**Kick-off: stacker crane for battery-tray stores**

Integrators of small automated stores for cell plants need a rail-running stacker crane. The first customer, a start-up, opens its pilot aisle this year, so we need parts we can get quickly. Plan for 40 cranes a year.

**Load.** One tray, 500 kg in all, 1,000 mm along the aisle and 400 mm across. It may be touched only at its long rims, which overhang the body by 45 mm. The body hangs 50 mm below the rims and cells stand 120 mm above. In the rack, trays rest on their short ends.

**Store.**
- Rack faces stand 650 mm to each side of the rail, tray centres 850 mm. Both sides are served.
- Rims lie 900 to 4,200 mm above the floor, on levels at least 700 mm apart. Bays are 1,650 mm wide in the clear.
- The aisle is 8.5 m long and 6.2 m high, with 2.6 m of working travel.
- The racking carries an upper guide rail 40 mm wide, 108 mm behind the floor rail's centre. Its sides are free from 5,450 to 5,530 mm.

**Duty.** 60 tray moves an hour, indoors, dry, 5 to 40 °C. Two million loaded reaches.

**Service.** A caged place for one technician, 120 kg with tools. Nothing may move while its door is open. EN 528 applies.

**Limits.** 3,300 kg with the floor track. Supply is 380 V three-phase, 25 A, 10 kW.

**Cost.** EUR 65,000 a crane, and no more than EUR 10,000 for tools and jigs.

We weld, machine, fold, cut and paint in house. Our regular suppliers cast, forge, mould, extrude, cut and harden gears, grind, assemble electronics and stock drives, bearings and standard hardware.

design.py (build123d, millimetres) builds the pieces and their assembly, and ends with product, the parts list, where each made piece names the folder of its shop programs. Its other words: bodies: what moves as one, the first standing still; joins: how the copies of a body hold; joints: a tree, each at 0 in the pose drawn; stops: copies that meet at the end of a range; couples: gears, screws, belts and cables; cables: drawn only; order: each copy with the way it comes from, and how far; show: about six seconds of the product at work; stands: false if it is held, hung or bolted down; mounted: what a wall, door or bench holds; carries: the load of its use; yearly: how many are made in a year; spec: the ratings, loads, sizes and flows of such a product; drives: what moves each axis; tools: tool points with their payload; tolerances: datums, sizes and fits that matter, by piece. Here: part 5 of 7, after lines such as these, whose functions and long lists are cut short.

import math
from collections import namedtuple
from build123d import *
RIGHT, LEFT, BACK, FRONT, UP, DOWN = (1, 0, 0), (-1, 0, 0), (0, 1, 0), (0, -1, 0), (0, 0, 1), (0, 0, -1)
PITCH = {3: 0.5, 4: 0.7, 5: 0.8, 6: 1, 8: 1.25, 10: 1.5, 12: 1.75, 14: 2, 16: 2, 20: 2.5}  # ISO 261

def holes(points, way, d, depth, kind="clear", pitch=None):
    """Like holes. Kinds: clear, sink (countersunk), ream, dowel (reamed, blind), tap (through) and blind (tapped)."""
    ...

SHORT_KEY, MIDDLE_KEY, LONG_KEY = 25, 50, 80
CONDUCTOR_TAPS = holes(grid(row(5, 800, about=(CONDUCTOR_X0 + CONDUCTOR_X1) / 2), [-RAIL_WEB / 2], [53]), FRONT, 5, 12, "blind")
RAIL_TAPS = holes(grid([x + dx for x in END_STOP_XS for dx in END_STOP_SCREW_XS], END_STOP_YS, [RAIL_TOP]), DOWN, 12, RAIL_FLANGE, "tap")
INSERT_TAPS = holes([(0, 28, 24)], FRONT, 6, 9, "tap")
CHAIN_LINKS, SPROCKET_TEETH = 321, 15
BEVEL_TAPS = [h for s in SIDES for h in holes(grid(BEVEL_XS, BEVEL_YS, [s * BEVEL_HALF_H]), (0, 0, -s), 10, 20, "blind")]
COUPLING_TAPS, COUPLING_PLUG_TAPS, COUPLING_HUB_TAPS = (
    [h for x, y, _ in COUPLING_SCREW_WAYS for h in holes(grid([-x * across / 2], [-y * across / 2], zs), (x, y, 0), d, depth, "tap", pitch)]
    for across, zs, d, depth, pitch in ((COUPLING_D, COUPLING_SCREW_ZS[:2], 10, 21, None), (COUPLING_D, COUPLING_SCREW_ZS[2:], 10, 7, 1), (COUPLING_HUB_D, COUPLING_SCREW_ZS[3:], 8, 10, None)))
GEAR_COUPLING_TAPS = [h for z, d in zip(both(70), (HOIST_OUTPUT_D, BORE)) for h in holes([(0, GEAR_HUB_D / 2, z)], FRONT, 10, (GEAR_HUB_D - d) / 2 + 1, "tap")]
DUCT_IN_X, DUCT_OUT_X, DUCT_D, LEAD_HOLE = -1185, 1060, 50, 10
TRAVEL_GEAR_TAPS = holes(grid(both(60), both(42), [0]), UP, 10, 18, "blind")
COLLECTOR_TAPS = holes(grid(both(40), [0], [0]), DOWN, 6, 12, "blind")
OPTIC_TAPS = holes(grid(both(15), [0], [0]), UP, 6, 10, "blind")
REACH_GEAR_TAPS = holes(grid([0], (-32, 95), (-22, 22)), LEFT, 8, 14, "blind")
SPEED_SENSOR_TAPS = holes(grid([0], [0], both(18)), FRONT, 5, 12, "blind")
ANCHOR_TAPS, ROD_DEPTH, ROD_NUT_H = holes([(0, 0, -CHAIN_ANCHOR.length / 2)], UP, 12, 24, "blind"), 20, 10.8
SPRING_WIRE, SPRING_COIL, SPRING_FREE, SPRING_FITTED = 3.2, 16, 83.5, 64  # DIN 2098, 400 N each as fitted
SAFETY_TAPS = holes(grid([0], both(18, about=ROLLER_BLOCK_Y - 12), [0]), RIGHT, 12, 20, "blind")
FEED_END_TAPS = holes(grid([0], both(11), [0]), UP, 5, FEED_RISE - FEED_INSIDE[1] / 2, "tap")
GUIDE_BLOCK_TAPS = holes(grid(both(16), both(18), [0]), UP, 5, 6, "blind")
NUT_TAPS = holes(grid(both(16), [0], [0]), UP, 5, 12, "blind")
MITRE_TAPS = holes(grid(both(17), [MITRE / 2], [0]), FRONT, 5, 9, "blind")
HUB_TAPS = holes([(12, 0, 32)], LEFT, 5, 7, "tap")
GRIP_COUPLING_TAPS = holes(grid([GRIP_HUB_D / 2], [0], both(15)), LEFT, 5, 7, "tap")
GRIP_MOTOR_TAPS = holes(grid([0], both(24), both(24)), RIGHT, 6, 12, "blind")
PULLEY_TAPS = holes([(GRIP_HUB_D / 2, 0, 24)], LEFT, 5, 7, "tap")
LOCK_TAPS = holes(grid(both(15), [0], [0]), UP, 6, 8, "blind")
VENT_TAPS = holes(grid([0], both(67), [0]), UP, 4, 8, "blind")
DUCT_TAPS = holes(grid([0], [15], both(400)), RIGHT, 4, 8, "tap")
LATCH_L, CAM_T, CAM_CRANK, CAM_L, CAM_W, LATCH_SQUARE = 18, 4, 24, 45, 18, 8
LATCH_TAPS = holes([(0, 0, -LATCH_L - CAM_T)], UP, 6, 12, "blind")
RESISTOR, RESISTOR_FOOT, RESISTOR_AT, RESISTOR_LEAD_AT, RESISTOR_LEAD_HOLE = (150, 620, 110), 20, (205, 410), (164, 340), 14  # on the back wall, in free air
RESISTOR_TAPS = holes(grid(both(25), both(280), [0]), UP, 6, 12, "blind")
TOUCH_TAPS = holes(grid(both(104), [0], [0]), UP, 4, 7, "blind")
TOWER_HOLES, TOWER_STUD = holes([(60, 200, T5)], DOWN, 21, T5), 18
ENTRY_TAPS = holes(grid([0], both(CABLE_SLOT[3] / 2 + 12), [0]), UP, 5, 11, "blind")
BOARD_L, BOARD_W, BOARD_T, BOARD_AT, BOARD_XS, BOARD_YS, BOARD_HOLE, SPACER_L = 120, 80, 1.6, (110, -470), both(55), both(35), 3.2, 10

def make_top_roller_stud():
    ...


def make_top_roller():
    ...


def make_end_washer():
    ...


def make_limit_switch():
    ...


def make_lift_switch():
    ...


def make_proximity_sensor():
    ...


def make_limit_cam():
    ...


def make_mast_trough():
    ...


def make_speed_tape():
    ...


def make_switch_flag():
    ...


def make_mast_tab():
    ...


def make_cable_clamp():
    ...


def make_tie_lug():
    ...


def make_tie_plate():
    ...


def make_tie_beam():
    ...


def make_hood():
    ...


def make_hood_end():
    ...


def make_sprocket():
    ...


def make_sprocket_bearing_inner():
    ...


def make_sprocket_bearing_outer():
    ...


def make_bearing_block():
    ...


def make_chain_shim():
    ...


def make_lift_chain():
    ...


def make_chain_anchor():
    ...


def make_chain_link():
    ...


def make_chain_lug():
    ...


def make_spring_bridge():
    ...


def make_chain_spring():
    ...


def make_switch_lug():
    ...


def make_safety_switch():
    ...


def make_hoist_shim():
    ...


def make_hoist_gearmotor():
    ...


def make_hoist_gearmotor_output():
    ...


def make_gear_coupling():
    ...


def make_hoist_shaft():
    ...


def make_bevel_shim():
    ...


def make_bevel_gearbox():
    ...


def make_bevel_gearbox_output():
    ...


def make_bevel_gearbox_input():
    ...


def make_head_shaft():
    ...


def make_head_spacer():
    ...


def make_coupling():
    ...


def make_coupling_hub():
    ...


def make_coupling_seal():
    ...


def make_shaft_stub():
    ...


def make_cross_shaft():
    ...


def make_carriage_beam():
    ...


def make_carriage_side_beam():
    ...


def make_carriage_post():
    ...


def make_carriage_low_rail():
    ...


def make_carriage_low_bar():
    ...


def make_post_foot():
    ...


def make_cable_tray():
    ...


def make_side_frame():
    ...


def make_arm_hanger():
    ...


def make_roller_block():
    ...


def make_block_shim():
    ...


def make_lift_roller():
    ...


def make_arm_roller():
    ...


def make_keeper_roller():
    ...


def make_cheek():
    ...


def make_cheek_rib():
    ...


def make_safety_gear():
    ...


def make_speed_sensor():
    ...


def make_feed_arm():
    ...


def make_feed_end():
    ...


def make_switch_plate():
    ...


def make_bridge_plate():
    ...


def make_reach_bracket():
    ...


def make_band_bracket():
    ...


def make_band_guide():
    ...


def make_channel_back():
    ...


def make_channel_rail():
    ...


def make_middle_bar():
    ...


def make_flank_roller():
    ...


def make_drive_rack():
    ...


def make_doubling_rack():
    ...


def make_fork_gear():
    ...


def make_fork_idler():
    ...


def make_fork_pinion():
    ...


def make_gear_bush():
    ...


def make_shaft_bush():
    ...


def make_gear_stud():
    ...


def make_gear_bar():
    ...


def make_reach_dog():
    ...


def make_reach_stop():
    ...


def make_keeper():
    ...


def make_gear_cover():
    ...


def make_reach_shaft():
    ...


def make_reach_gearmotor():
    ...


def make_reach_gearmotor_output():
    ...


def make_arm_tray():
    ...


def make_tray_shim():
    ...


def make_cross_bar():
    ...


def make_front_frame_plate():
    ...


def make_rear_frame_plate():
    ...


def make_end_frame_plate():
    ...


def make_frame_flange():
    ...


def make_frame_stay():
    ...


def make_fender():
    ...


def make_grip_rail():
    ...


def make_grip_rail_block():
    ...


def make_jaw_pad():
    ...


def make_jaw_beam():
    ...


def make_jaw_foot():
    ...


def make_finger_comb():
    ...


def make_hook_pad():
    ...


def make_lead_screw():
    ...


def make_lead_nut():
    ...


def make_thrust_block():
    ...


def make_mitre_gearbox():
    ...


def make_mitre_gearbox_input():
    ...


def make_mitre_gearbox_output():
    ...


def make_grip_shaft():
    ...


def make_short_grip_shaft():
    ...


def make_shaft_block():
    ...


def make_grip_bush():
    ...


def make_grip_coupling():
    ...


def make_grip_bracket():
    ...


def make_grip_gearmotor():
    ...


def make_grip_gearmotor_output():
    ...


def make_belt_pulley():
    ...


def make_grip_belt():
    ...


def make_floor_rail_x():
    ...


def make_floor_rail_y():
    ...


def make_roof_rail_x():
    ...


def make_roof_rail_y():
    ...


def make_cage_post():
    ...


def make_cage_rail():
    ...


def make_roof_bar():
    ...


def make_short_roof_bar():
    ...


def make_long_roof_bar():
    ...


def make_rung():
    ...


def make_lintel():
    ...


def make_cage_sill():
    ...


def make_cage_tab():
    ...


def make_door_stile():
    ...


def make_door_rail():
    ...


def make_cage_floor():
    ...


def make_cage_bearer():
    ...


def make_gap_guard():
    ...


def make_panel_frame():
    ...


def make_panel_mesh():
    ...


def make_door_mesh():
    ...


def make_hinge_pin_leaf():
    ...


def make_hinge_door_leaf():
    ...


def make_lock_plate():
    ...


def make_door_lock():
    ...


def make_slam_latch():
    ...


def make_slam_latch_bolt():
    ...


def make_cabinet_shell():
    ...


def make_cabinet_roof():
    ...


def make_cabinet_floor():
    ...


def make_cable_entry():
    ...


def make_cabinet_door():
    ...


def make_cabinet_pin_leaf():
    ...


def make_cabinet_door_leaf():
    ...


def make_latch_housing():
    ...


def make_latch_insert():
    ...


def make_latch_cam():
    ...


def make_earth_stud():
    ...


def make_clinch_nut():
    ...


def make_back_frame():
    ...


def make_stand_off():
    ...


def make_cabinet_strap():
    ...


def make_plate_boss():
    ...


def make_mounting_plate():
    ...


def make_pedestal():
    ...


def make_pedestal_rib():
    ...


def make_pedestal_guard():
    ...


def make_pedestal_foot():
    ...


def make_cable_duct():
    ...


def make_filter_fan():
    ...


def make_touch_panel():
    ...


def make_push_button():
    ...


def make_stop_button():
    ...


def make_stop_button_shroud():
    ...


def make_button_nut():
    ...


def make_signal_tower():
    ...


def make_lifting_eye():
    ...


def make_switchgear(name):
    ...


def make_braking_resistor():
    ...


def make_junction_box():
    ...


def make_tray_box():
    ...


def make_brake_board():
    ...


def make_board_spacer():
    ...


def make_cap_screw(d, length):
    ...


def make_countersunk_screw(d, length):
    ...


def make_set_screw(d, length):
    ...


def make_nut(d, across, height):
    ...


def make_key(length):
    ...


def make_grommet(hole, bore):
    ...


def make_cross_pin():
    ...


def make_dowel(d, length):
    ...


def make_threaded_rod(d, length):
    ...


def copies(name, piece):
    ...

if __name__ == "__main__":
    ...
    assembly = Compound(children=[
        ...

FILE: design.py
        *copies("Post screw", make_cap_screw(16, 40)),  # Post screw
        *copies("Top roller stud", make_top_roller_stud()),  # Top roller stud
        *copies("Top roller", make_top_roller()),  # Top roller
        *copies("Tie lug", make_tie_lug()),  # Tie lug
        *copies("Tie plate", make_tie_plate()),  # Tie plate
        *copies("Tie screw", make_cap_screw(12, 25)),  # Tie screw
        *copies("Tie beam", make_tie_beam()),  # Tie beam
        *copies("Switch flag", make_switch_flag()),  # Switch flag
        *copies("Mast tab", make_mast_tab()),  # Mast tab
        *copies("Cable clamp", make_cable_clamp()),  # Cable clamp
        *copies("Limit cam", make_limit_cam()),  # Limit cam
        *copies("Speed tape", make_speed_tape()),  # Speed tape
        *copies("Mast trough", make_mast_trough()),  # Mast trough
        *copies("Mast feed fixed end", make_feed_end()),  # Mast feed fixed end
        *copies("Trough screw", make_cap_screw(5, 10)),  # Trough screw
        *copies("Hood", make_hood()),  # Hood
        *copies("Hood end", make_hood_end()),  # Hood end
        *copies("Hood screw", make_cap_screw(6, 12)),  # Hood screw
        *copies("Chain shim", make_chain_shim()),  # Chain shim
        *copies("Sprocket", make_sprocket()),  # Sprocket
        *copies("Bearing block", make_bearing_block()),  # Bearing block
        *copies("Sprocket bearing inner", make_sprocket_bearing_inner()),  # Sprocket bearing inner
        *copies("Sprocket bearing outer", make_sprocket_bearing_outer()),  # Sprocket bearing outer
        *copies("Foot block screw", make_cap_screw(12, 60)),  # Foot block screw
        *copies("Head block screw", make_cap_screw(12, 50)),  # Head block screw
        *copies("Lift chain", make_lift_chain()),  # Lift chain
        *copies("Hoist shim", make_hoist_shim()),  # Hoist shim
        *copies("Hoist gearmotor", make_hoist_gearmotor()),  # Hoist gearmotor
        *copies("Hoist gearmotor output", make_hoist_gearmotor_output()),  # Hoist gearmotor output
        *copies("Hoist screw", make_cap_screw(12, 40)),  # Hoist screw
        *copies("Hoist shaft", make_hoist_shaft()),  # Hoist shaft
        *copies("Hoist key", make_key(LONG_KEY)),  # Hoist key
        *copies("Gear coupling", make_gear_coupling()),  # Gear coupling
        *copies("Hoist set screw", make_set_screw(10, 16)),  # Hoist set screw
        *copies("Bevel shim", make_bevel_shim()),  # Bevel shim
        *copies("Bevel gearbox", make_bevel_gearbox()),  # Bevel gearbox
        *copies("Bevel gearbox output", make_bevel_gearbox_output()),  # Bevel gearbox output
        *copies("Bevel gearbox input", make_bevel_gearbox_input()),  # Bevel gearbox input
        *copies("Bevel gearbox screw", make_cap_screw(10, 35)),  # Bevel gearbox screw
        *copies("Head shaft", make_head_shaft()),  # Head shaft
        *copies("Head spacer", make_head_spacer()),  # Head spacer
        *copies("Shaft key", make_key(LONG_KEY)),  # Shaft key
        *copies("End washer", make_end_washer()),  # End washer
        *copies("End screw", make_countersunk_screw(10, 25)),  # End screw
        *copies("Coupling", make_coupling()),  # Coupling
        *copies("Coupling hub", make_coupling_hub()),  # Coupling hub
        *copies("Coupling seal", make_coupling_seal()),  # Coupling seal
        *copies("Shaft stub", make_shaft_stub()),  # Shaft stub
        *copies("Stub key", make_key(MIDDLE_KEY)),  # Stub key
        *copies("Shaft set screw", make_set_screw(10, 20)),  # Shaft set screw
        *copies("Stub set screw", make_set_screw(8, 8)),  # Stub set screw
        *copies("Coupling plug", make_set_screw(10, 8)),  # Coupling plug
        *copies("Cross shaft", make_cross_shaft()),  # Cross shaft
        *copies("Carriage beam", make_carriage_beam()),  # Carriage beam
        *copies("Carriage side beam", make_carriage_side_beam()),  # Carriage side beam
        *copies("Carriage post", make_carriage_post()),  # Carriage post
        *copies("Carriage low rail", make_carriage_low_rail()),  # Carriage low rail
        *copies("Carriage low bar", make_carriage_low_bar()),  # Carriage low bar
        *copies("Post foot", make_post_foot()),  # Post foot
        *copies("Cable tray", make_cable_tray()),  # Cable tray
        *copies("Side frame", make_side_frame()),  # Side frame
        *copies("Arm hanger", make_arm_hanger()),  # Arm hanger
        *copies("Roller block", make_roller_block()),  # Roller block
        *copies("Block shim", make_block_shim()),  # Block shim
        *copies("Roller block screw", make_cap_screw(16, 45)),  # Roller block screw
        *copies("Lift roller", make_lift_roller()),  # Lift roller
        *copies("Cheek", make_cheek()),  # Cheek
        *copies("Cheek rib", make_cheek_rib()),  # Cheek rib
        *copies("Cheek screw", make_cap_screw(8, 16)),  # Cheek screw
        *copies("Safety gear", make_safety_gear()),  # Safety gear
        *copies("Safety gear screw", make_cap_screw(12, 35)),  # Safety gear screw
        *copies("Chain anchor", make_chain_anchor()),  # Chain anchor
        *copies("Chain link", make_chain_link()),  # Chain link
        *copies("Chain lug", make_chain_lug()),  # Chain lug
        *copies("Lug screw", make_cap_screw(12, 40)),  # Lug screw
        *copies("Levelling rod", make_threaded_rod(12, 170)),  # Levelling rod
        *copies("Levelling nut", make_nut(12, 18, ROD_NUT_H)),  # Levelling nut
        *copies("Tension rod", make_threaded_rod(12, 290)),  # Tension rod
        *copies("Rod lock nut", make_nut(12, 18, ROD_NUT_H)),  # Rod lock nut
        *copies("Chain spring", make_chain_spring()),  # Chain spring
        *copies("Spring bridge", make_spring_bridge()),  # Spring bridge
        *copies("Tension nut", make_nut(12, 18, ROD_NUT_H)),  # Tension nut
        *copies("Switch lug", make_switch_lug()),  # Switch lug
        *copies("Switch lug screw", make_cap_screw(6, 30)),  # Switch lug screw
        *copies("Slack chain switch", make_safety_switch()),  # Slack chain switch
        *copies("Final limit switch", make_safety_switch()),  # Final limit switch
        *copies("Speed sensor", make_speed_sensor()),  # Speed sensor
        *copies("Speed sensor screw", make_cap_screw(5, 16)),  # Speed sensor screw
        *copies("Feed arm", make_feed_arm()),  # Feed arm
        *copies("Mast feed moving end", make_feed_end()),  # Mast feed moving end
        *copies("Feed arm screw", make_cap_screw(5, 12)),  # Feed arm screw
        *copies("Switch plate", make_switch_plate()),  # Switch plate
        *copies("Limit switch", make_limit_switch()),  # Limit switch
        *copies("Lift switch", make_lift_switch()),  # Lift switch
        *copies("Switch screw", make_cap_screw(5, 40)),  # Switch screw
        *copies("Junction box", make_junction_box()),  # Junction box
        *copies("Junction box screw", make_cap_screw(4, 10)),  # Junction box screw
        *copies("Bridge plate", make_bridge_plate()),  # Bridge plate
        *copies("Bridge screw", make_cap_screw(6, 16)),  # Bridge screw
        *copies("Band bracket", make_band_bracket()),  # Band bracket
        *copies("Band bracket screw", make_cap_screw(6, 10)),  # Band bracket screw
        *copies("Band guide", make_band_guide()),  # Band guide
        *copies("Band guide nut", make_clinch_nut()),  # Band guide nut
        *copies("Band guide screw", make_cap_screw(6, 10)),  # Band guide screw
        *copies("Arm feed fixed end", make_feed_end()),  # Arm feed fixed end
        *copies("Fixed end screw", make_cap_screw(5, 10)),  # Fixed end screw
        *copies("Centre sensor", make_proximity_sensor()),  # Centre sensor
        *copies("Channel back", make_channel_back()),  # Channel back
        *copies("Channel rail", make_channel_rail()),  # Channel rail
        *copies("Channel rail screw", make_countersunk_screw(10, 35)),  # Channel rail screw
        *copies("Channel rail dowel", make_dowel(10, 36)),  # Channel rail dowel
        *copies("Hanger screw", make_cap_screw(10, 30)),  # Hanger screw
        *copies("Tray screw", make_cap_screw(10, 25)),  # Tray screw
        *copies("Doubling rack", make_doubling_rack()),  # Doubling rack
        *copies("Doubling rack screw", make_cap_screw(6, 40)),  # Doubling rack screw
        *copies("Middle bar", make_middle_bar()),  # Middle bar
        *copies("Arm roller", make_arm_roller()),  # Arm roller
        *copies("Flank roller", make_flank_roller()),  # Flank roller
        *copies("Flank pin", make_dowel(6, 40)),  # Flank pin
        *copies("Drive rack", make_drive_rack()),  # Drive rack
        *copies("Drive rack screw", make_cap_screw(8, 110)),  # Drive rack screw
        *copies("Reach dog", make_reach_dog()),  # Reach dog
        *copies("Dog screw", make_cap_screw(10, 55)),  # Dog screw
        *copies("Gear bar", make_gear_bar()),  # Gear bar
        *copies("Gear bar screw", make_cap_screw(8, 100)),  # Gear bar screw
        *copies("Reach stop", make_reach_stop()),  # Reach stop
        *copies("Reach stop screw", make_cap_screw(8, 30)),  # Reach stop screw
        *copies("Keeper", make_keeper()),  # Keeper
        *copies("Keeper screw", make_cap_screw(10, 45)),  # Keeper screw
        *copies("Keeper roller", make_keeper_roller()),  # Keeper roller
        *copies("Gear cover", make_gear_cover()),  # Gear cover
        *copies("Cover screw", make_cap_screw(6, 12)),  # Cover screw
        *copies("Fork gear", make_fork_gear()),  # Fork gear
        *copies("Fork idler", make_fork_idler()),  # Fork idler
        *copies("Gear bush", make_gear_bush()),  # Gear bush
        *copies("Gear stud", make_gear_stud()),  # Gear stud
        *copies("Fork pinion", make_fork_pinion()),  # Fork pinion
        *copies("Shaft bush", make_shaft_bush()),  # Shaft bush
        *copies("Reach shaft", make_reach_shaft()),  # Reach shaft
        *copies("Cross pin", make_cross_pin()),  # Cross pin
        *copies("Reach gearmotor", make_reach_gearmotor()),  # Reach gearmotor
        *copies("Reach gearmotor output", make_reach_gearmotor_output()),  # Reach gearmotor output
        *copies("Reach bracket", make_reach_bracket()),  # Reach bracket
        *copies("Reach gearmotor screw", make_cap_screw(8, 16)),  # Reach gearmotor screw
        *copies("Reach bracket screw", make_cap_screw(6, 16)),  # Reach bracket screw
        *copies("Arm tray", make_arm_tray()),  # Arm tray
        *copies("Tray shim", make_tray_shim()),  # Tray shim
        *copies("Arm feed moving end", make_feed_end()),  # Arm feed moving end
        *copies("Moving end screw", make_cap_screw(5, 12)),  # Moving end screw
        *copies("Cross bar", make_cross_bar()),  # Cross bar
        *copies("Rear frame plate", make_rear_frame_plate()),  # Rear frame plate
        *copies("Front frame plate", make_front_frame_plate()),  # Front frame plate
        *copies("End frame plate", make_end_frame_plate()),  # End frame plate
        *copies("Frame flange", make_frame_flange()),  # Frame flange
        *copies("Frame stay", make_frame_stay()),  # Frame stay
        *copies("Jaw pad", make_jaw_pad()),  # Jaw pad
        *copies("Tray box", make_tray_box()),  # Tray box
        *copies("Tray box screw", make_cap_screw(4, 10)),  # Tray box screw
        *copies("Frame screw", make_cap_screw(10, 25)),  # Frame screw
        *copies("Fender", make_fender()),  # Fender
        *copies("Load sensor", make_proximity_sensor()),  # Load sensor

        *copies("Grip rail", make_grip_rail()),  # Grip rail
        *copies("Grip rail screw", make_cap_screw(5, 20)),  # Grip rail screw
        *copies("Grip rail block", make_grip_rail_block()),  # Grip rail block
        *copies("Lead nut", make_lead_nut()),  # Lead nut
        *copies("Jaw screw", make_cap_screw(5, 55)),  # Jaw screw
        *copies("Guide block screw", make_cap_screw(5, 50)),  # Guide block screw
        *copies("Lead nut screw", make_cap_screw(5, 55)),  # Lead nut screw
        *copies("Jaw beam", make_jaw_beam()),  # Jaw beam
        *copies("Jaw foot", make_jaw_foot()),  # Jaw foot
        *copies("Jaw foot screw", make_cap_screw(10, 70)),  # Jaw foot screw
        *copies("Finger comb", make_finger_comb()),  # Finger comb
        *copies("Hook pad", make_hook_pad()),  # Hook pad
        *copies("Comb screw", make_cap_screw(6, 20)),  # Comb screw
        *copies("Lead screw", make_lead_screw()),  # Lead screw
        *copies("Thrust block", make_thrust_block()),  # Thrust block
        *copies("Thrust block screw", make_cap_screw(5, 55)),  # Thrust block screw
        *copies("Mitre gearbox", make_mitre_gearbox()),  # Mitre gearbox
        *copies("Mitre gearbox input", make_mitre_gearbox_input()),  # Mitre gearbox input
        *copies("Mitre gearbox output", make_mitre_gearbox_output()),  # Mitre gearbox output
        *copies("Mitre gearbox screw", make_cap_screw(5, 16)),  # Mitre gearbox screw
        *copies("Grip shaft", make_grip_shaft()),  # Grip shaft
        *copies("Short grip shaft", make_short_grip_shaft()),  # Short grip shaft
        *copies("Shaft block", make_shaft_block()),  # Shaft block
        *copies("Grip bush", make_grip_bush()),  # Grip bush
        *copies("Shaft block screw", make_cap_screw(5, 20)),  # Shaft block screw
        *copies("Grip coupling", make_grip_coupling()),  # Grip coupling
        *copies("Grip bracket", make_grip_bracket()),  # Grip bracket
        *copies("Grip gearmotor", make_grip_gearmotor()),  # Grip gearmotor
        *copies("Grip gearmotor output", make_grip_gearmotor_output()),  # Grip gearmotor output
        *copies("Grip gearmotor screw", make_cap_screw(6, 16)),  # Grip gearmotor screw
        *copies("Belt pulley", make_belt_pulley()),  # Belt pulley
        *copies("Grip belt", make_grip_belt()),  # Grip belt
        *copies("Hub set screw", make_set_screw(5, 6)),  # Hub set screw
        *copies("Floor rail x", make_floor_rail_x()),  # Floor rail x
        *copies("Floor rail y", make_floor_rail_y()),  # Floor rail y
        *copies("Roof rail x", make_roof_rail_x()),  # Roof rail x
        *copies("Roof rail y", make_roof_rail_y()),  # Roof rail y
        *copies("Cage post", make_cage_post()),  # Cage post
        *copies("Cage rail", make_cage_rail()),  # Cage rail
        *copies("Panel frame", make_panel_frame()),  # Panel frame
        *copies("Panel mesh", make_panel_mesh()),  # Panel mesh
        *copies("Roof bar", make_roof_bar()),  # Roof bar
        *copies("Short roof bar", make_short_roof_bar()),  # Short roof bar
        *copies("Long roof bar", make_long_roof_bar()),  # Long roof bar
        *copies("Rung", make_rung()),  # Rung
        *copies("Lintel", make_lintel()),  # Lintel
        *copies("Cage floor", make_cage_floor()),  # Cage floor
        *copies("Cage sill", make_cage_sill()),  # Cage sill
        *copies("Cage tab", make_cage_tab()),  # Cage tab
        *copies("Cage bearer", make_cage_bearer()),  # Cage bearer
        *copies("Gap guard", make_gap_guard()),  # Gap guard
        *copies("Cage screw", make_cap_screw(12, 20)),  # Cage screw
        *copies("Door stile", make_door_stile()),  # Door stile
        *copies("Door rail", make_door_rail()),  # Door rail
        *copies("Door mesh", make_door_mesh()),  # Door mesh
        *copies("Hinge pin leaf", make_hinge_pin_leaf()),  # Hinge pin leaf
        *copies("Hinge door leaf", make_hinge_door_leaf()),  # Hinge door leaf
        *copies("Lock plate", make_lock_plate()),  # Lock plate
        *copies("Door lock", make_door_lock()),  # Door lock
        *copies("Lock screw", make_cap_screw(6, 12)),  # Lock screw
        *copies("Slam latch", make_slam_latch()),  # Slam latch
        *copies("Slam latch bolt", make_slam_latch_bolt()),  # Slam latch bolt
        *copies("Pedestal foot", make_pedestal_foot()),  # Pedestal foot
        *copies("Pedestal", make_pedestal()),  # Pedestal
        *copies("Pedestal rib", make_pedestal_rib()),  # Pedestal rib
        *copies("Pedestal guard", make_pedestal_guard()),  # Pedestal guard
        *copies("Pedestal screw", make_cap_screw(12, 20)),  # Pedestal screw
        *copies("Duct grommet", make_grommet(DUCT_D, 47)),  # Duct grommet
        *copies("Lead grommet", make_grommet(LEAD_HOLE, 6)),  # Lead grommet
        *copies("Back frame", make_back_frame()),  # Back frame
        *copies("Stand off", make_stand_off()),  # Stand off
        *copies("Back frame screw", make_cap_screw(12, 20)),  # Back frame screw
        *copies("Cabinet strap", make_cabinet_strap()),  # Cabinet strap
        *copies("Clinch nut", make_clinch_nut()),  # Clinch nut
        *copies("Strap screw", make_cap_screw(6, 12)),  # Strap screw
        *copies("Cabinet shell", make_cabinet_shell()),  # Cabinet shell
        *copies("Cabinet door", make_cabinet_door()),  # Cabinet door
        *copies("Cabinet roof", make_cabinet_roof()),  # Cabinet roof
        *copies("Cabinet floor", make_cabinet_floor()),  # Cabinet floor
        *copies("Cable entry", make_cable_entry()),  # Cable entry
        *copies("Entry screw", make_cap_screw(5, 12)),  # Entry screw
        *copies("Cabinet pin leaf", make_cabinet_pin_leaf()),  # Cabinet pin leaf
        *copies("Cabinet door leaf", make_cabinet_door_leaf()),  # Cabinet door leaf
        *copies("Latch housing", make_latch_housing()),  # Latch housing
        *copies("Latch insert", make_latch_insert()),  # Latch insert
        *copies("Latch cam", make_latch_cam()),  # Latch cam
        *copies("Cam screw", make_cap_screw(6, 10)),  # Cam screw
        *copies("Earth stud", make_earth_stud()),  # Earth stud
        *copies("Cable duct", make_cable_duct()),  # Cable duct
        *copies("Duct screw", make_cap_screw(4, 10)),  # Duct screw
        *copies("Filter fan", make_filter_fan()),  # Filter fan
        *copies("Fan screw", make_cap_screw(4, 8)),  # Fan screw
        *copies("Braking resistor", make_braking_resistor()),  # Braking resistor
        *copies("Resistor screw", make_cap_screw(6, 12)),  # Resistor screw
        *copies("Resistor grommet", make_grommet(RESISTOR_LEAD_HOLE, 9)),  # Resistor grommet
        *copies("Touch panel", make_touch_panel()),  # Touch panel
        *copies("Touch panel screw", make_cap_screw(4, 8)),  # Touch panel screw
        *copies("Push button", make_push_button()),  # Push button
        *copies("Stop button shroud", make_stop_button_shroud()),  # Stop button shroud
        *copies("Stop button", make_stop_button()),  # Stop button
        *copies("Button nut", make_button_nut()),  # Button nut
        *copies("Signal tower", make_signal_tower()),  # Signal tower
        *copies("Lifting eye", make_lifting_eye()),  # Lifting eye
        *copies("Tower nut", make_nut(20, 30, 10)),  # Tower nut
        *copies("Eye nut", make_nut(10, 16, 8.4)),  # Eye nut
        *copies("Mounting plate", make_mounting_plate()),  # Mounting plate
        *copies("Plate boss", make_plate_boss()),  # Plate boss
        *copies("Mounting plate screw", make_cap_screw(8, 16)),  # Mounting plate screw
        *copies("Lift drive", make_switchgear("Lift drive")),  # Lift drive
        *copies("Travel drive", make_switchgear("Travel drive")),  # Travel drive
        *copies("Small drive", make_switchgear("Small drive")),  # Small drive
        *copies("Controller", make_switchgear("Controller")),  # Controller
        *copies("Network switch", make_switchgear("Network switch")),  # Network switch
        *copies("Safety relay", make_switchgear("Safety relay")),  # Safety relay
        *copies("Power supply", make_switchgear("Power supply")),  # Power supply
        *copies("Contactor", make_switchgear("Contactor")),  # Contactor
        *copies("Main breaker", make_switchgear("Main breaker")),  # Main breaker
        *copies("Fuse holder", make_switchgear("Fuse holder")),  # Fuse holder
        *copies("Terminal block", make_switchgear("Terminal block")),  # Terminal block
        *copies("Switchgear screw", make_cap_screw(4, 10)),  # Switchgear screw
        *copies("Board spacer", make_board_spacer()),  # Board spacer
        *copies("Brake board", make_brake_board()),  # Brake board
        *copies("Board screw", make_cap_screw(3, 6)),  # Board screw
    ])

# ---- Pieces

S235, S355, DC01, C45, CRMO, WEAR = "mild steel S235", "structural steel S355", "steel DC01", "steel C45", "alloy steel 42CrMo4", "wear steel 450 HB"
AL5052, AL6061, PIN_STEEL = "aluminium 5052-H32", "aluminium 6061-T6", "bearing steel 100Cr6"
ORANGE, LIGHT_GREY, DARK, PALE_GREEN = "#e8920f paint", "#d4d6d8 paint", "#2b2c2e paint", "#c9dcae plastic"
ZINC, BLACK, BRIGHT, ALUMINIUM = "zinc steel", "blackened steel", "steel", "aluminium"
TRAVEL_MOTOR = "servo gearmotor 380 V 3 kW 2000 rpm, helical-bevel gearbox 12.5:1, brake 30 N m, absolute encoder"
HOIST_MOTOR = "servo gearmotor 380 V 5.5 kW 1500 rpm, helical-bevel gearbox 35:1 with shaft 50, brake 80 N m, absolute encoder"
REACH_MOTOR = "geared motor 380 V 0.75 kW 1450 rpm, parallel-shaft gearbox 24:1 with slip clutch, brake 10 N m, encoder"
GRIP_MOTOR = "servo gearmotor 200 W 3000 rpm, planetary gearbox 5:1, brake 1.3 N m, absolute encoder"
BEVEL_UNIT = "spiral bevel gearbox 1:1, 600 N m, hollow output 40"
COUPLING_UNIT = "flexible gear coupling 1000 N m, single engagement, sleeve 80x112 with lip seal, bored 40, greased"
MITRE_UNIT = "mitre gearbox 1:1, size 50"
LEAD_UNIT = "lead screw Tr16x4 with block nut, stop collars and a fixed end on two angular contact bearings 7001, one right and one left hand"
GUIDE_UNIT = "profile rail guide HGH20, 580 long, with two blocks"
MAST_FEED = "energy chain 13x38 inside, bend radius 75, 2440 long, with end brackets"
ARM_FEED = "energy chain 13x38 inside, bend radius 38, 1210 long, with end brackets"
SAFETY_SWITCH = "safety position switch with roller plunger, head M18x1.5, two positive opening contacts, 24 V"
SLAM_LATCH = "weld-on slam latch with sprung bolt and two knobs"


def made(folder, material, finish):
    return {"folder": folder, "material": material, "finish": finish}


def bought(name, finish=None, **more):
    return {"bought": name, **({"finish": finish} if finish else {}), **more}


def tapped(taps):
    return [{"male": False, "d": h.d, "pitch": h.pitch, "from": h.at, "to": tuple(Vector(h.at) + Vector(h.way) * h.depth)} for h in taps]


def stud(d, end, pitch=None, start=0):
    return [{"male": True, "d": d, "pitch": pitch or PITCH[d], "from": (0, 0, start), "to": (0, 0, end)}]


PIECES = {
    "Floor rail": bought("crane rail HEB 100, 7420 long, drilled", "steel", material=S355, threads=tapped(RAIL_TAPS)),
    "Sole plate": made("sole_plate", S235, ZINC),
    "Floor anchor": bought("wedge anchor M16 with nut and washer", "zinc steel", material=S235),
    "Rail clip": bought("crane rail clip for M12", "zinc steel", material=S235),
    "Clip screw": bought("ISO4762 M12x35"),
    "Switch magnet": bought("actuating magnet 30x45, stud M8", "grey plastic", grams=120, threads=stud(8, -10)),
    "End stop": made("end_stop", S235, ZINC),
    "End stop screw": bought("ISO10642 M12x80"),
    "Travel rack": made("travel_rack", C45, BRIGHT),
    "Travel rack screw": bought("ISO4762 M10x20"),
    "Conductor rail": bought("shrouded conductor rail with end feed, 5 poles, 380 V 60 A", "grey plastic", material="PVC", grams=6000, threads=tapped(CONDUCTOR_TAPS)),
    "Conductor screw": bought("ISO4762 M5x16"),
    "Deck": made("deck", S355, ORANGE),
    "Front base tube": made("front_base_tube", S355, ORANGE),
    "Rear base tube": made("rear_base_tube", S355, ORANGE),
    "Outrigger": made("outrigger", S355, ORANGE),
    "End plate": made("end_plate", S355, ORANGE),
    "Rail hook": made("rail_hook", S355, ORANGE),
    "Hook screw": bought("ISO4762 M10x25"),
    "Bumper flange": made("bumper_flange", S235, ORANGE),
    "Bumper screw": bought("ISO4762 M12x25"),
    "Roller plate": made("roller_plate", S355, ORANGE),
    "Bumper neck": made("bumper_neck", S235, ORANGE),
    "Buffer plate": made("buffer_plate", S355, ORANGE),
    "Bumper beam": made("bumper_beam", S235, ORANGE),
    "Bumper loop": made("bumper_loop", S235, ORANGE),
    "Side roller stud": bought("polyurethane guide roller 110x35, ball bearing, eccentric stud M16", "zinc steel", grams=200, threads=stud(16, -18)),
    "Side roller": bought("polyurethane guide roller 110x35, ball bearing, eccentric stud M16", PALE_GREEN, grams=1300),
    "End buffer": bought("polyurethane buffer 63x80, stud M12", "black plastic", grams=350, threads=stud(12, -15)),
    "Link bracket": made("link_bracket", S235, ORANGE),
    "Optical data link": bought("optical data link, 24 V 3 W", "black plastic", grams=400, threads=tapped(OPTIC_TAPS)),
    "Wheel hub": made("wheel_hub", C45, "#cfd8b8 paint"),
    "Wheel tyre": bought("press-on polyurethane tyre 250x80 on a steel band, bore 170", PALE_GREEN, grams=5500),
    "Axle": made("axle", CRMO, BRIGHT),
    "Wheel key": bought("parallel key DIN 6885 A 12x8x50", "steel", material=C45),
    "Pillow block": bought("pillow block ball bearing UCP208", "#2f3d3a paint", material="cast iron", grams=1400),
    "Pillow block insert": bought("pillow block ball bearing UCP208", "steel", grams=500, threads=tapped(INSERT_TAPS)),
    "Insert set screw": bought("ISO4026 M6x8"),
    "Pillow block screw": bought("ISO4762 M14x35"),
    "Drive plate": made("drive_plate", S355, ORANGE),
    "Drive plate screw": bought("ISO4762 M12x25"),
    "Travel gearmotor": bought(TRAVEL_MOTOR, DARK, grams=42000, threads=tapped(TRAVEL_GEAR_TAPS)),
    "Travel gearmotor output": bought(TRAVEL_MOTOR, "steel", grams=4000),
    "Travel gearmotor screw": bought("ISO10642 M10x25"),
    "Travel pinion": made("travel_pinion", CRMO, BLACK),
    "Pinion shaft": made("pinion_shaft", CRMO, BRIGHT),
    "Pinion spacer": made("pinion_spacer", S235, BLACK),
    "Pinion key": bought("parallel key DIN 6885 A 12x8x25", "steel", material=C45),
    "Current collector": bought("sprung current collector, 5 poles, 380 V 60 A", "grey plastic", grams=900, threads=tapped(COLLECTOR_TAPS)),
    "Collector screw": bought("ISO4762 M6x25"),
    "Ranger bracket": made("ranger_bracket", S235, ORANGE),
    "Datum bracket": made("datum_bracket", S235, ORANGE),
    "Bracket screw": bought("ISO4762 M6x12"),
    "Datum sensor": bought("magnetic proximity sensor M12x1, range 60, 24 V", "steel", grams=30, threads=stud(12, -12, 1)),
    "Sensor nut": bought("ISO4035 M12x1"),
    "Laser range finder": bought("laser distance sensor, 24 V 5 W", "#d8dee4 plastic", grams=900, threads=tapped(OPTIC_TAPS)),
    "Optic screw": bought("ISO4762 M6x12"),
    "Buffer post stud": bought("ROD M12x30"),
    "Buffer post": made("buffer_post", S235, "#c9dcae paint"),
    "Lift buffer": bought("polyurethane buffer 36x50, stud M10", PALE_GREEN, grams=90, threads=stud(10, -15)),
    "Drive column": made("drive_column", S355, ORANGE),
    "Mast column": made("mast_column", S355, ORANGE),
    "Guide rail": made("guide_rail", WEAR, ORANGE),
    "Guide rail screw": bought("ISO10642 M6x35"),
    "Guide rail dowel": bought("hardened dowel pin ISO 8734 8x32", "steel", material=PIN_STEEL),
    "Mast web": made("mast_web", S355, ORANGE),
    "Outer chain guard": made("outer_chain_guard", S235, ORANGE),
    "Inner chain guard": made("inner_chain_guard", S235, ORANGE),
    "Foot plate": made("foot_plate", S355, ORANGE),
    "Foot screw": bought("ISO4762 M14x40"),
    "Cap plate": made("cap_plate", S355, ORANGE),
    "Head buffer": bought("polyurethane buffer 50x88, stud M10", "#e8931c plastic", grams=220, threads=stud(10, -15)),
    "Shelf gusset": made("shelf_gusset", S355, ORANGE),
    "Arm gusset": made("arm_gusset", S355, ORANGE),
    "Catch plate": made("catch_plate", S355, ORANGE),
    "Roller post": made("roller_post", S355, ORANGE),
    "Post screw": bought("ISO4762 M16x40"),
    "Top roller stud": bought("polyurethane guide roller 65x55, ball bearing, stud M16", "zinc steel", grams=250, threads=stud(16, -18)),
    "Top roller": bought("polyurethane guide roller 65x55, ball bearing, stud M16", "#e8931c plastic", grams=700),
    "Tie lug": made("tie_lug", S355, ORANGE),
    "Tie plate": made("tie_plate", S355, ORANGE),
    "Tie screw": bought("ISO4762 M12x25"),
    "Tie beam": made("tie_beam", S355, ORANGE),
    "Switch flag": made("switch_flag", S235, ORANGE),
    "Mast tab": made("mast_tab", S235, ORANGE),
    "Cable clamp": bought("weld-on clamp for three cables of 10 mm", ORANGE, material=S235),
    "Limit cam": made("limit_cam", S235, ORANGE),
    "Speed tape": bought("self-adhesive coded magnetic tape 10x1.5, 4400 long", "black plastic", grams=250),
    "Mast trough": made("mast_trough", DC01, ORANGE),
    "Mast feed fixed end": bought(MAST_FEED, "black plastic", material="PA6-GF30", threads=tapped(FEED_END_TAPS)),
    "Trough screw": bought("ISO4762 M5x10"),
    "Hood": made("hood", DC01, ORANGE),
    "Hood end": made("hood_end", DC01, ORANGE),
    "Hood screw": bought("ISO4762 M6x12"),
    "Chain shim": made("chain_shim", S235, ZINC),
    "Sprocket": made("sprocket", CRMO, BLACK),
    "Bearing block": made("bearing_block", S355, ORANGE),
    "Sprocket bearing inner": bought("ball bearing 6012-2RS C3, 60x95x18", "steel", grams=170),
    "Sprocket bearing outer": bought("ball bearing 6012-2RS C3, 60x95x18", "steel", grams=250),
    "Foot block screw": bought("ISO4762 M12x60"),
    "Head block screw": bought("ISO4762 M12x50"),
    "Lift chain": bought(f"roller chain ISO 606 20B-1, {CHAIN_LINKS} links", "blackened steel", grams=37700),
    "Hoist shim": made("hoist_shim", S235, ZINC),
    "Hoist gearmotor": bought(HOIST_MOTOR, DARK, grams=78000),
    "Hoist gearmotor output": bought(HOIST_MOTOR, "steel", grams=11000),
    "Hoist screw": bought("ISO4762 M12x40"),
    "Hoist shaft": made("hoist_shaft", CRMO, BRIGHT),
    "Hoist key": bought("parallel key DIN 6885 A 12x8x80", "steel", material=C45),
    "Gear coupling": bought("flexible gear coupling 2200 N m, double engagement, long hubs bored 40 and 50", "blackened steel", grams=7500, threads=tapped(GEAR_COUPLING_TAPS)),
    "Hoist set screw": bought("ISO4026 M10x16"),
    "Bevel shim": made("bevel_shim", DC01, ZINC),
    "Bevel gearbox": bought(BEVEL_UNIT, DARK, grams=17000, threads=tapped(BEVEL_TAPS)),
    "Bevel gearbox output": bought(BEVEL_UNIT, "blackened steel", grams=2500),
    "Bevel gearbox input": bought(BEVEL_UNIT, "steel", grams=2500),
    "Bevel gearbox screw": bought("ISO4762 M10x35"),
    "Head shaft": made("head_shaft", CRMO, BRIGHT),
    "Head spacer": made("head_spacer", S235, BLACK),
    "Shaft key": bought("parallel key DIN 6885 A 12x8x80", "steel", material=C45),
    "End washer": made("end_washer", S235, ORANGE),
    "End screw": bought("ISO10642 M10x25"),
    "Coupling": bought(COUPLING_UNIT, BRIGHT, material=C45, threads=tapped(COUPLING_TAPS + COUPLING_PLUG_TAPS)),
    "Coupling hub": bought(COUPLING_UNIT, BRIGHT, material=C45, threads=tapped(COUPLING_HUB_TAPS)),
    "Coupling seal": bought(COUPLING_UNIT, "black rubber", material="rubber NBR"),
    "Shaft stub": made("shaft_stub", S355, BRIGHT),
    "Stub key": bought("parallel key DIN 6885 A 12x8x50", "steel", material=C45),
    "Shaft set screw": bought("ISO4026 M10x20"),
    "Stub set screw": bought("ISO4026 M8x8"),
    "Coupling plug": bought("hexagon socket screw plug DIN 906 M10x1, taper thread, precoated with sealing thread lock", BLACK, grams=3, threads=stud(10, -8, 1)),  # its taper is drawn straight
    "Cross shaft": made("cross_shaft", S355, BRIGHT),
    "Carriage beam": made("carriage_beam", S355, ORANGE),
    "Carriage side beam": made("carriage_side_beam", S355, ORANGE),
    "Carriage post": made("carriage_post", S235, ORANGE),
    "Carriage low rail": made("carriage_low_rail", S235, ORANGE),
    "Carriage low bar": made("carriage_low_bar", S235, ORANGE),
    "Post foot": made("post_foot", S235, ORANGE),
    "Cable tray": made("cable_tray", DC01, ORANGE),
    "Side frame": made("side_frame", S355, ORANGE),
    "Arm hanger": made("arm_hanger", S355, ORANGE),
    "Roller block": made("roller_block", S355, ORANGE),
    "Block shim": made("block_shim", DC01, ZINC),
    "Roller block screw": bought("ISO4762 M16x45"),
    "Lift roller": bought("track roller bearing NUKR 52, sealed", "steel", grams=460, threads=stud(20, -41, 1.5, -20)),
    "Cheek": made("cheek", S235, ORANGE),
    "Cheek rib": made("cheek_rib", S235, ORANGE),
    "Cheek screw": bought("ISO4762 M8x16"),
    "Safety gear": bought("rail safety gear, 15 kN, spring applied, held off by a 24 V magnet", "dark grey paint", grams=5500, threads=tapped(SAFETY_TAPS)),
    "Safety gear screw": bought("ISO4762 M12x35"),
    "Chain anchor": made("chain_anchor", C45, BLACK),
    "Chain link": bought("attachment link with two extended pins for chain 20B-1", "steel", grams=140),
    "Chain lug": made("chain_lug", S355, ORANGE),
    "Lug screw": bought("ISO4762 M12x40"),
    "Levelling rod": bought("ROD M12x170"),
    "Levelling nut": bought("ISO4032 M12"),
    "Tension rod": bought("ROD M12x290"),
    "Rod lock nut": bought("ISO4032 M12"),
    "Chain spring": bought(f"compression spring DIN 2098, wire {SPRING_WIRE}, mean diameter {SPRING_COIL}, free length {SPRING_FREE}, 20 N/mm", "steel", material="spring steel", grams=45),
    "Spring bridge": made("spring_bridge", S235, ZINC),
    "Tension nut": bought("ISO4032 M12"),
    "Switch lug": made("switch_lug", S235, ORANGE),
    "Switch lug screw": bought("ISO4762 M6x30"),
    "Slack chain switch": bought(SAFETY_SWITCH, "dark grey plastic", grams=120, threads=stud(18, -20, 1.5)),
    "Final limit switch": bought(SAFETY_SWITCH, "dark grey plastic", grams=120, threads=stud(18, -20, 1.5)),
    "Speed sensor": bought("safe position and speed sensor for magnetic tape, two channels, 24 V", "dark grey plastic", grams=200, threads=tapped(SPEED_SENSOR_TAPS)),
    "Speed sensor screw": bought("ISO4762 M5x16"),
    "Feed arm": made("feed_arm", S235, ORANGE),
    "Mast feed moving end": bought(MAST_FEED, "black plastic", material="PA6-GF30", threads=tapped(FEED_END_TAPS)),
    "Feed arm screw": bought("ISO4762 M5x12"),
    "Switch plate": made("switch_plate", S235, ORANGE),
    "Limit switch": bought("bistable magnetic safety switch, 24 V", "light grey plastic", grams=180),
    "Lift switch": bought("inductive limit switch, range 15, 24 V", "light grey plastic", grams=180),
    "Switch screw": bought("ISO4762 M5x40"),
    "Junction box": bought("junction box with terminals and safe input and output module, 24 V", "light grey paint", grams=1200),
    "Junction box screw": bought("ISO4762 M4x10"),
    "Bridge plate": made("bridge_plate", S235, ORANGE),
    "Bridge screw": bought("ISO4762 M6x16"),
    "Band bracket": made("band_bracket", DC01, "white paint"),
    "Band bracket screw": bought("ISO4762 M6x10"),
    "Band guide": made("band_guide", DC01, DARK),
    "Band guide nut": bought("CLINCH M6"),
    "Band guide screw": bought("ISO4762 M6x10"),
    "Arm feed fixed end": bought(ARM_FEED, "black plastic", material="PA6-GF30", threads=tapped(FEED_END_TAPS)),
    "Fixed end screw": bought("ISO4762 M5x10"),
    "Centre sensor": bought("inductive proximity sensor M12x1, range 4, 24 V", "steel", grams=30, threads=stud(12, -12, 1)),
    "Channel back": made("channel_back", S355, ORANGE),
    "Channel rail": made("channel_rail", WEAR, ORANGE),
    "Channel rail screw": bought("ISO10642 M10x35"),
    "Channel rail dowel": bought("hardened dowel pin ISO 8734 10x36", "steel", material=PIN_STEEL),
    "Hanger screw": bought("ISO4762 M10x30"),
    "Tray screw": bought("ISO4762 M10x25"),
    "Doubling rack": made("doubling_rack", C45, BLACK),
    "Doubling rack screw": bought("ISO4762 M6x40"),
    "Middle bar": made("middle_bar", CRMO, BLACK),
    "Arm roller": bought("track roller bearing NUKR 40, sealed", "steel", grams=250, threads=stud(18, -37, 1.5, -18)),
    "Flank roller": bought("yoke type track roller bearing NATV 6 PP, 6x19x12", "steel", grams=21),
    "Flank pin": bought("hardened dowel pin ISO 8734 6x40", "steel", material=PIN_STEEL),
    "Drive rack": made("drive_rack", C45, ORANGE),
    "Drive rack screw": bought("ISO4762 M8x110"),
    "Reach dog": made("reach_dog", C45, BLACK),
    "Dog screw": bought("ISO4762 M10x55"),
    "Gear bar": made("gear_bar", S355, ORANGE),
    "Gear bar screw": bought("ISO4762 M8x100"),
    "Reach stop": made("reach_stop", S355, ORANGE),
    "Reach stop screw": bought("ISO4762 M8x30"),
    "Keeper": made("keeper", S355, ORANGE),
    "Keeper screw": bought("ISO4762 M10x45"),
    "Keeper roller": bought("track roller bearing KRV 32, sealed", "steel", grams=100, threads=stud(12, -25, 1.5, -12)),
    "Gear cover": made("gear_cover", DC01, ORANGE),
    "Cover screw": bought("ISO4762 M6x12"),
    "Fork gear": made("fork_gear", C45, BLACK),
    "Fork idler": made("fork_idler", C45, BLACK),
    "Gear bush": bought("flanged bronze bush 16x20x20", "bronze", material="sintered bronze"),
    "Gear stud": bought("shoulder screw ISO 7379 16x25, M12", "blackened steel", grams=90, threads=stud(12, -18)),
    "Fork pinion": made("fork_pinion", C45, BLACK),
    "Shaft bush": bought("flanged bronze bush 19.1x25x25", "bronze", material="sintered bronze"),
    "Reach shaft": made("reach_shaft", C45, BRIGHT),
    "Cross pin": bought("hardened dowel pin ISO 8734 6x32", "steel", material=PIN_STEEL),
    "Reach gearmotor": bought(REACH_MOTOR, DARK, grams=17000, threads=tapped(REACH_GEAR_TAPS)),
    "Reach gearmotor output": bought(REACH_MOTOR, "steel", grams=1000),
    "Reach bracket": made("reach_bracket", S235, ORANGE),
    "Reach gearmotor screw": bought("ISO4762 M8x16"),
    "Reach bracket screw": bought("ISO4762 M6x16"),
    "Arm tray": made("arm_tray", S235, ORANGE),
    "Tray shim": made("tray_shim", DC01, ZINC),
    "Arm feed moving end": bought(ARM_FEED, "black plastic", material="PA6-GF30", threads=tapped(FEED_END_TAPS)),
    "Moving end screw": bought("ISO4762 M5x12"),
    "Cross bar": made("cross_bar", S235, ORANGE),
    "Rear frame plate": made("rear_frame_plate", AL5052, ALUMINIUM),
    "Front frame plate": made("front_frame_plate", AL5052, ALUMINIUM),
    "End frame plate": made("end_frame_plate", AL5052, ALUMINIUM),
    "Frame flange": made("frame_flange", AL6061, ALUMINIUM),
    "Frame stay": made("frame_stay", AL6061, ALUMINIUM),
    "Jaw pad": made("jaw_pad", AL6061, ALUMINIUM),
    "Tray box": bought("junction box with keyed M12 sockets", "dark grey plastic", grams=200),
    "Tray box screw": bought("ISO4762 M4x10"),
    "Frame screw": bought("ISO4762 M10x25"),
    "Fender": bought("polyamide fender 44x24, stud M8", "black plastic", grams=50, threads=stud(8, -9)),
    "Load sensor": bought("through-beam light sensor M12x1, sender and receiver, 24 V", "steel", grams=30, threads=stud(12, -12, 1)),
    "Grip rail": bought(GUIDE_UNIT, "steel", grams=1500),
    "Grip rail screw": bought("ISO4762 M5x20"),
    "Grip rail block": bought(GUIDE_UNIT, "steel", grams=300, threads=tapped(GUIDE_BLOCK_TAPS)),
    "Lead nut": bought(LEAD_UNIT, "bronze", grams=400, threads=tapped(NUT_TAPS)),
    "Jaw screw": bought("ISO4762 M5x55"),
    "Guide block screw": bought("ISO4762 M5x50"),
    "Lead nut screw": bought("ISO4762 M5x55"),
    "Jaw beam": made("jaw_beam", AL6061, "dark grey paint"),
    "Jaw foot": made("jaw_foot", AL6061, ALUMINIUM),
    "Jaw foot screw": bought("ISO4762 M10x70"),
    "Finger comb": made("finger_comb", "stainless steel 304", "stainless steel"),
    "Hook pad": bought("anti-slip strip 26x3, NBR 80 Shore A, cut to 249", "#9a5a4c plastic", material="rubber"),
    "Comb screw": bought("ISO4762 M6x20"),
    "Lead screw": bought(LEAD_UNIT, "steel", grams=900),
    "Thrust block": bought(LEAD_UNIT, "blackened steel", grams=350, threads=tapped(NUT_TAPS)),
    "Thrust block screw": bought("ISO4762 M5x55"),
    "Mitre gearbox": bought(MITRE_UNIT, "grey paint", grams=350, threads=tapped(MITRE_TAPS)),
    "Mitre gearbox input": bought(MITRE_UNIT, "steel", grams=90, threads=tapped(HUB_TAPS)),
    "Mitre gearbox output": bought(MITRE_UNIT, "steel", grams=90, threads=tapped(HUB_TAPS)),
    "Mitre gearbox screw": bought("ISO4762 M5x16"),
    "Grip shaft": made("grip_shaft", C45, BRIGHT),
    "Short grip shaft": made("short_grip_shaft", C45, BRIGHT),
    "Shaft block": made("shaft_block", AL6061, ALUMINIUM),
    "Grip bush": bought("bronze bush 12.7x16x19", "bronze", material="sintered bronze"),
    "Shaft block screw": bought("ISO4762 M5x20"),
    "Grip coupling": bought("rigid sleeve coupling 25x50, bore 12.7", "steel", grams=140, threads=tapped(GRIP_COUPLING_TAPS)),
    "Grip bracket": made("grip_bracket", S235, ORANGE),
    "Grip gearmotor": bought(GRIP_MOTOR, DARK, grams=2900, threads=tapped(GRIP_MOTOR_TAPS)),
    "Grip gearmotor output": bought(GRIP_MOTOR, "steel", grams=150),
    "Grip gearmotor screw": bought("ISO4762 M6x16"),
    "Belt pulley": bought("toothed pulley 5M, 24 teeth, 15 wide", "aluminium", grams=70, threads=tapped(PULLEY_TAPS)),
    "Grip belt": bought("toothed belt 550-5M-15", "black rubber", material="rubber", grams=35),
    "Hub set screw": bought("ISO4026 M5x6"),
    "Floor rail x": made("floor_rail_x", S235, ORANGE),
    "Floor rail y": made("floor_rail_y", S235, ORANGE),
    "Roof rail x": made("roof_rail_x", S235, ORANGE),
    "Roof rail y": made("roof_rail_y", S235, ORANGE),
    "Cage post": made("cage_post", S235, ORANGE),
    "Cage rail": made("cage_rail", S235, ORANGE),
    "Panel frame": made("panel_frame", S235, ORANGE),
    "Panel mesh": bought("welded wire mesh 40x40x3, cut to 683x883", ORANGE, material=S235),
    "Roof bar": made("roof_bar", S235, ORANGE),
    "Short roof bar": made("short_roof_bar", S235, ORANGE),
    "Long roof bar": made("long_roof_bar", S235, ORANGE),
    "Rung": made("rung", S235, ORANGE),
    "Lintel": made("lintel", S235, ORANGE),
    "Cage floor": made("cage_floor", S235, ORANGE),
    "Cage sill": made("cage_sill", S235, ORANGE),
    "Cage tab": made("cage_tab", S235, ORANGE),
    "Cage bearer": made("cage_bearer", S235, ORANGE),
    "Gap guard": made("gap_guard", DC01, ORANGE),
    "Cage screw": bought("ISO4762 M12x20"),
    "Door stile": made("door_stile", S235, ORANGE),
    "Door rail": made("door_rail", S235, ORANGE),
    "Door mesh": bought("welded wire mesh 40x40x3, cut to 403x2163", ORANGE, material=S235),
    "Hinge pin leaf": bought("weld-on lift-off hinge 16x100", ORANGE, material=S235),
    "Hinge door leaf": bought("weld-on lift-off hinge 16x100", ORANGE, material=S235),
    "Lock plate": made("lock_plate", S235, ORANGE),
    "Door lock": bought("magnetic guard lock with safety switch, 24 V, 500 N", "black plastic", grams=250, threads=tapped(LOCK_TAPS)),
    "Lock screw": bought("ISO4762 M6x12"),
    "Slam latch": bought(SLAM_LATCH, ORANGE, material=S235),
    "Slam latch bolt": bought(SLAM_LATCH, "zinc steel", material=S235),
    "Pedestal foot": made("pedestal_foot", S235, ORANGE),
    "Pedestal": made("pedestal", S235, ORANGE),
    "Pedestal rib": made("pedestal_rib", S235, ORANGE),
    "Pedestal guard": made("pedestal_guard", S235, ORANGE),
    "Pedestal screw": bought("ISO4762 M12x20"),
    "Duct grommet": bought("open cable grommet for a 50 mm hole", "black rubber", material="rubber"),
    "Lead grommet": bought("cable grommet for a 10 mm hole", "black rubber", material="rubber"),
    "Back frame": made("back_frame", DC01, "white paint"),
    "Stand off": made("stand_off", S355, ORANGE),
    "Back frame screw": bought("ISO4762 M12x20"),
    "Cabinet strap": made("cabinet_strap", S235, LIGHT_GREY),
    "Clinch nut": bought("CLINCH M6"),
    "Strap screw": bought("ISO4762 M6x12"),
    "Cabinet shell": made("cabinet_shell", DC01, LIGHT_GREY),
    "Cabinet door": made("cabinet_door", DC01, LIGHT_GREY),
    "Cabinet roof": made("cabinet_roof", S235, LIGHT_GREY),
    "Cabinet floor": made("cabinet_floor", DC01, LIGHT_GREY),
    "Cable entry": bought("split cable entry frame with strain relief inserts", "black plastic", material="PA6", grams=250, threads=tapped(ENTRY_TAPS)),
    "Entry screw": bought("ISO4762 M5x12"),
    "Cabinet pin leaf": bought("weld-on lift-off corner hinge 16x100", LIGHT_GREY, material=S235),
    "Cabinet door leaf": bought("weld-on lift-off corner hinge 16x100", LIGHT_GREY, material=S235),
    "Latch housing": bought("quarter-turn latch M22 with detent, square key", "black plastic", grams=20, threads=stud(22, -LATCH_L, 1.5)),
    "Latch insert": bought("quarter-turn latch M22 with detent, square key", "zinc steel", grams=30, threads=tapped(LATCH_TAPS)),
    "Latch cam": bought("cranked cam 45 for a quarter-turn latch", "zinc steel", material=S235),
    "Cam screw": bought("ISO4762 M6x10"),
    "Earth stud": bought("earthing weld stud M6 with ring lug, washers and nut", "zinc steel", material=S235),
    "Cable duct": bought("cable duct 60x42", "dark grey plastic", material="PVC", grams=900, threads=tapped(DUCT_TAPS)),
    "Duct screw": bought("ISO4762 M4x10"),
    "Filter fan": bought("filter fan 150x150, 24 V 5 W", "#aab2bd plastic", grams=500, threads=tapped(VENT_TAPS)),
    "Fan screw": bought("ISO4762 M4x8"),
    "Braking resistor": bought("braking resistor 47 ohm, 2 kW continuous, with thermal switch, in a louvred guard", "zinc steel", grams=6000, threads=tapped(RESISTOR_TAPS)),
    "Resistor screw": bought("ISO4762 M6x12"),
    "Resistor grommet": bought("cable grommet for a 14 mm hole", "black rubber", material="rubber"),
    "Touch panel": bought("touch panel 7 inch, 24 V 8 W", "black plastic", grams=900, threads=tapped(TOUCH_TAPS)),
    "Touch panel screw": bought("ISO4762 M4x8"),
    "Push button": bought("push button 22 mm, 24 V", "red plastic", grams=40, threads=stud(22, -20, 1.5)),
    "Stop button shroud": bought("shroud for a 22 mm emergency stop", "yellow plastic", grams=50),
    "Stop button": bought("emergency stop button 22 mm, two channels", "red plastic", grams=70, threads=stud(22, -20, 1.5)),
    "Button nut": bought("ring nut M22x1.5", "black plastic", grams=4, threads=tapped(holes([(0, 0, 0)], UP, 22, 8, "tap", 1.5))),
    "Signal tower": bought("signal tower with sounder, 24 V 6 W, pole M20x1.5", "#6fe03a plastic", grams=600, threads=stud(20, -TOWER_STUD, 1.5)),
    "Lifting eye": bought("eye bolt DIN 580 M10", "zinc steel", grams=110, threads=stud(10, -17)),
    "Tower nut": bought("ISO4035 M20x1.5"),
    "Eye nut": bought("ISO4032 M10"),
    "Mounting plate": made("mounting_plate", S235, LIGHT_GREY),
    "Plate boss": made("plate_boss", S235, LIGHT_GREY),
    "Mounting plate screw": bought("ISO4762 M8x16"),
    "Lift drive": bought("servo drive 380 V, 14 A, 35 A peak, safe torque off", DARK, grams=6000),
    "Travel drive": bought("servo drive 380 V, 8 A, 22 A peak, safe torque off", DARK, grams=4000),
    "Small drive": bought("servo drive 380 V, 2.5 A, 7 A peak, safe torque off", DARK, grams=1400),
    "Controller": bought("programmable controller with inputs and outputs, 24 V", "grey plastic", grams=800),
    "Network switch": bought("Ethernet switch, 8 ports, 24 V", "grey plastic", grams=350),
    "Safety relay": bought("configurable safety relay with two speed monitors and safe bus, two channels, 24 V", "yellow plastic", grams=350),
    "Power supply": bought("power supply 380 V to 24 V 20 A, with fused outputs", "aluminium", grams=1500),
    "Contactor": bought("contactor 32 A, 4 poles and mirror contact, coil 24 V", "grey plastic", grams=550),
    "Main breaker": bought("main switch and circuit breaker 25 A, 3 poles", "grey plastic", grams=1500),
    "Fuse holder": bought("fuse holder with three fuses 10x38, 6 A", "grey plastic", grams=200),
    "Terminal block": bought("terminal block with earth terminals", "grey plastic", grams=600),
    "Switchgear screw": bought("ISO4762 M4x10"),
    "Board spacer": bought("hexagon spacer M3x10, male and female", "brass", grams=2, threads=stud(3, -6) + tapped(holes([(0, 0, SPACER_L)], DOWN, 3, 7))),
    "Brake board": made("brake_board", "FR4", "green plastic"),
    "Board screw": bought("ISO4762 M3x6"),
}

# ---- Names of copies


def some(name, *numbers):
    return [f"{name}-{k}" for k in numbers]
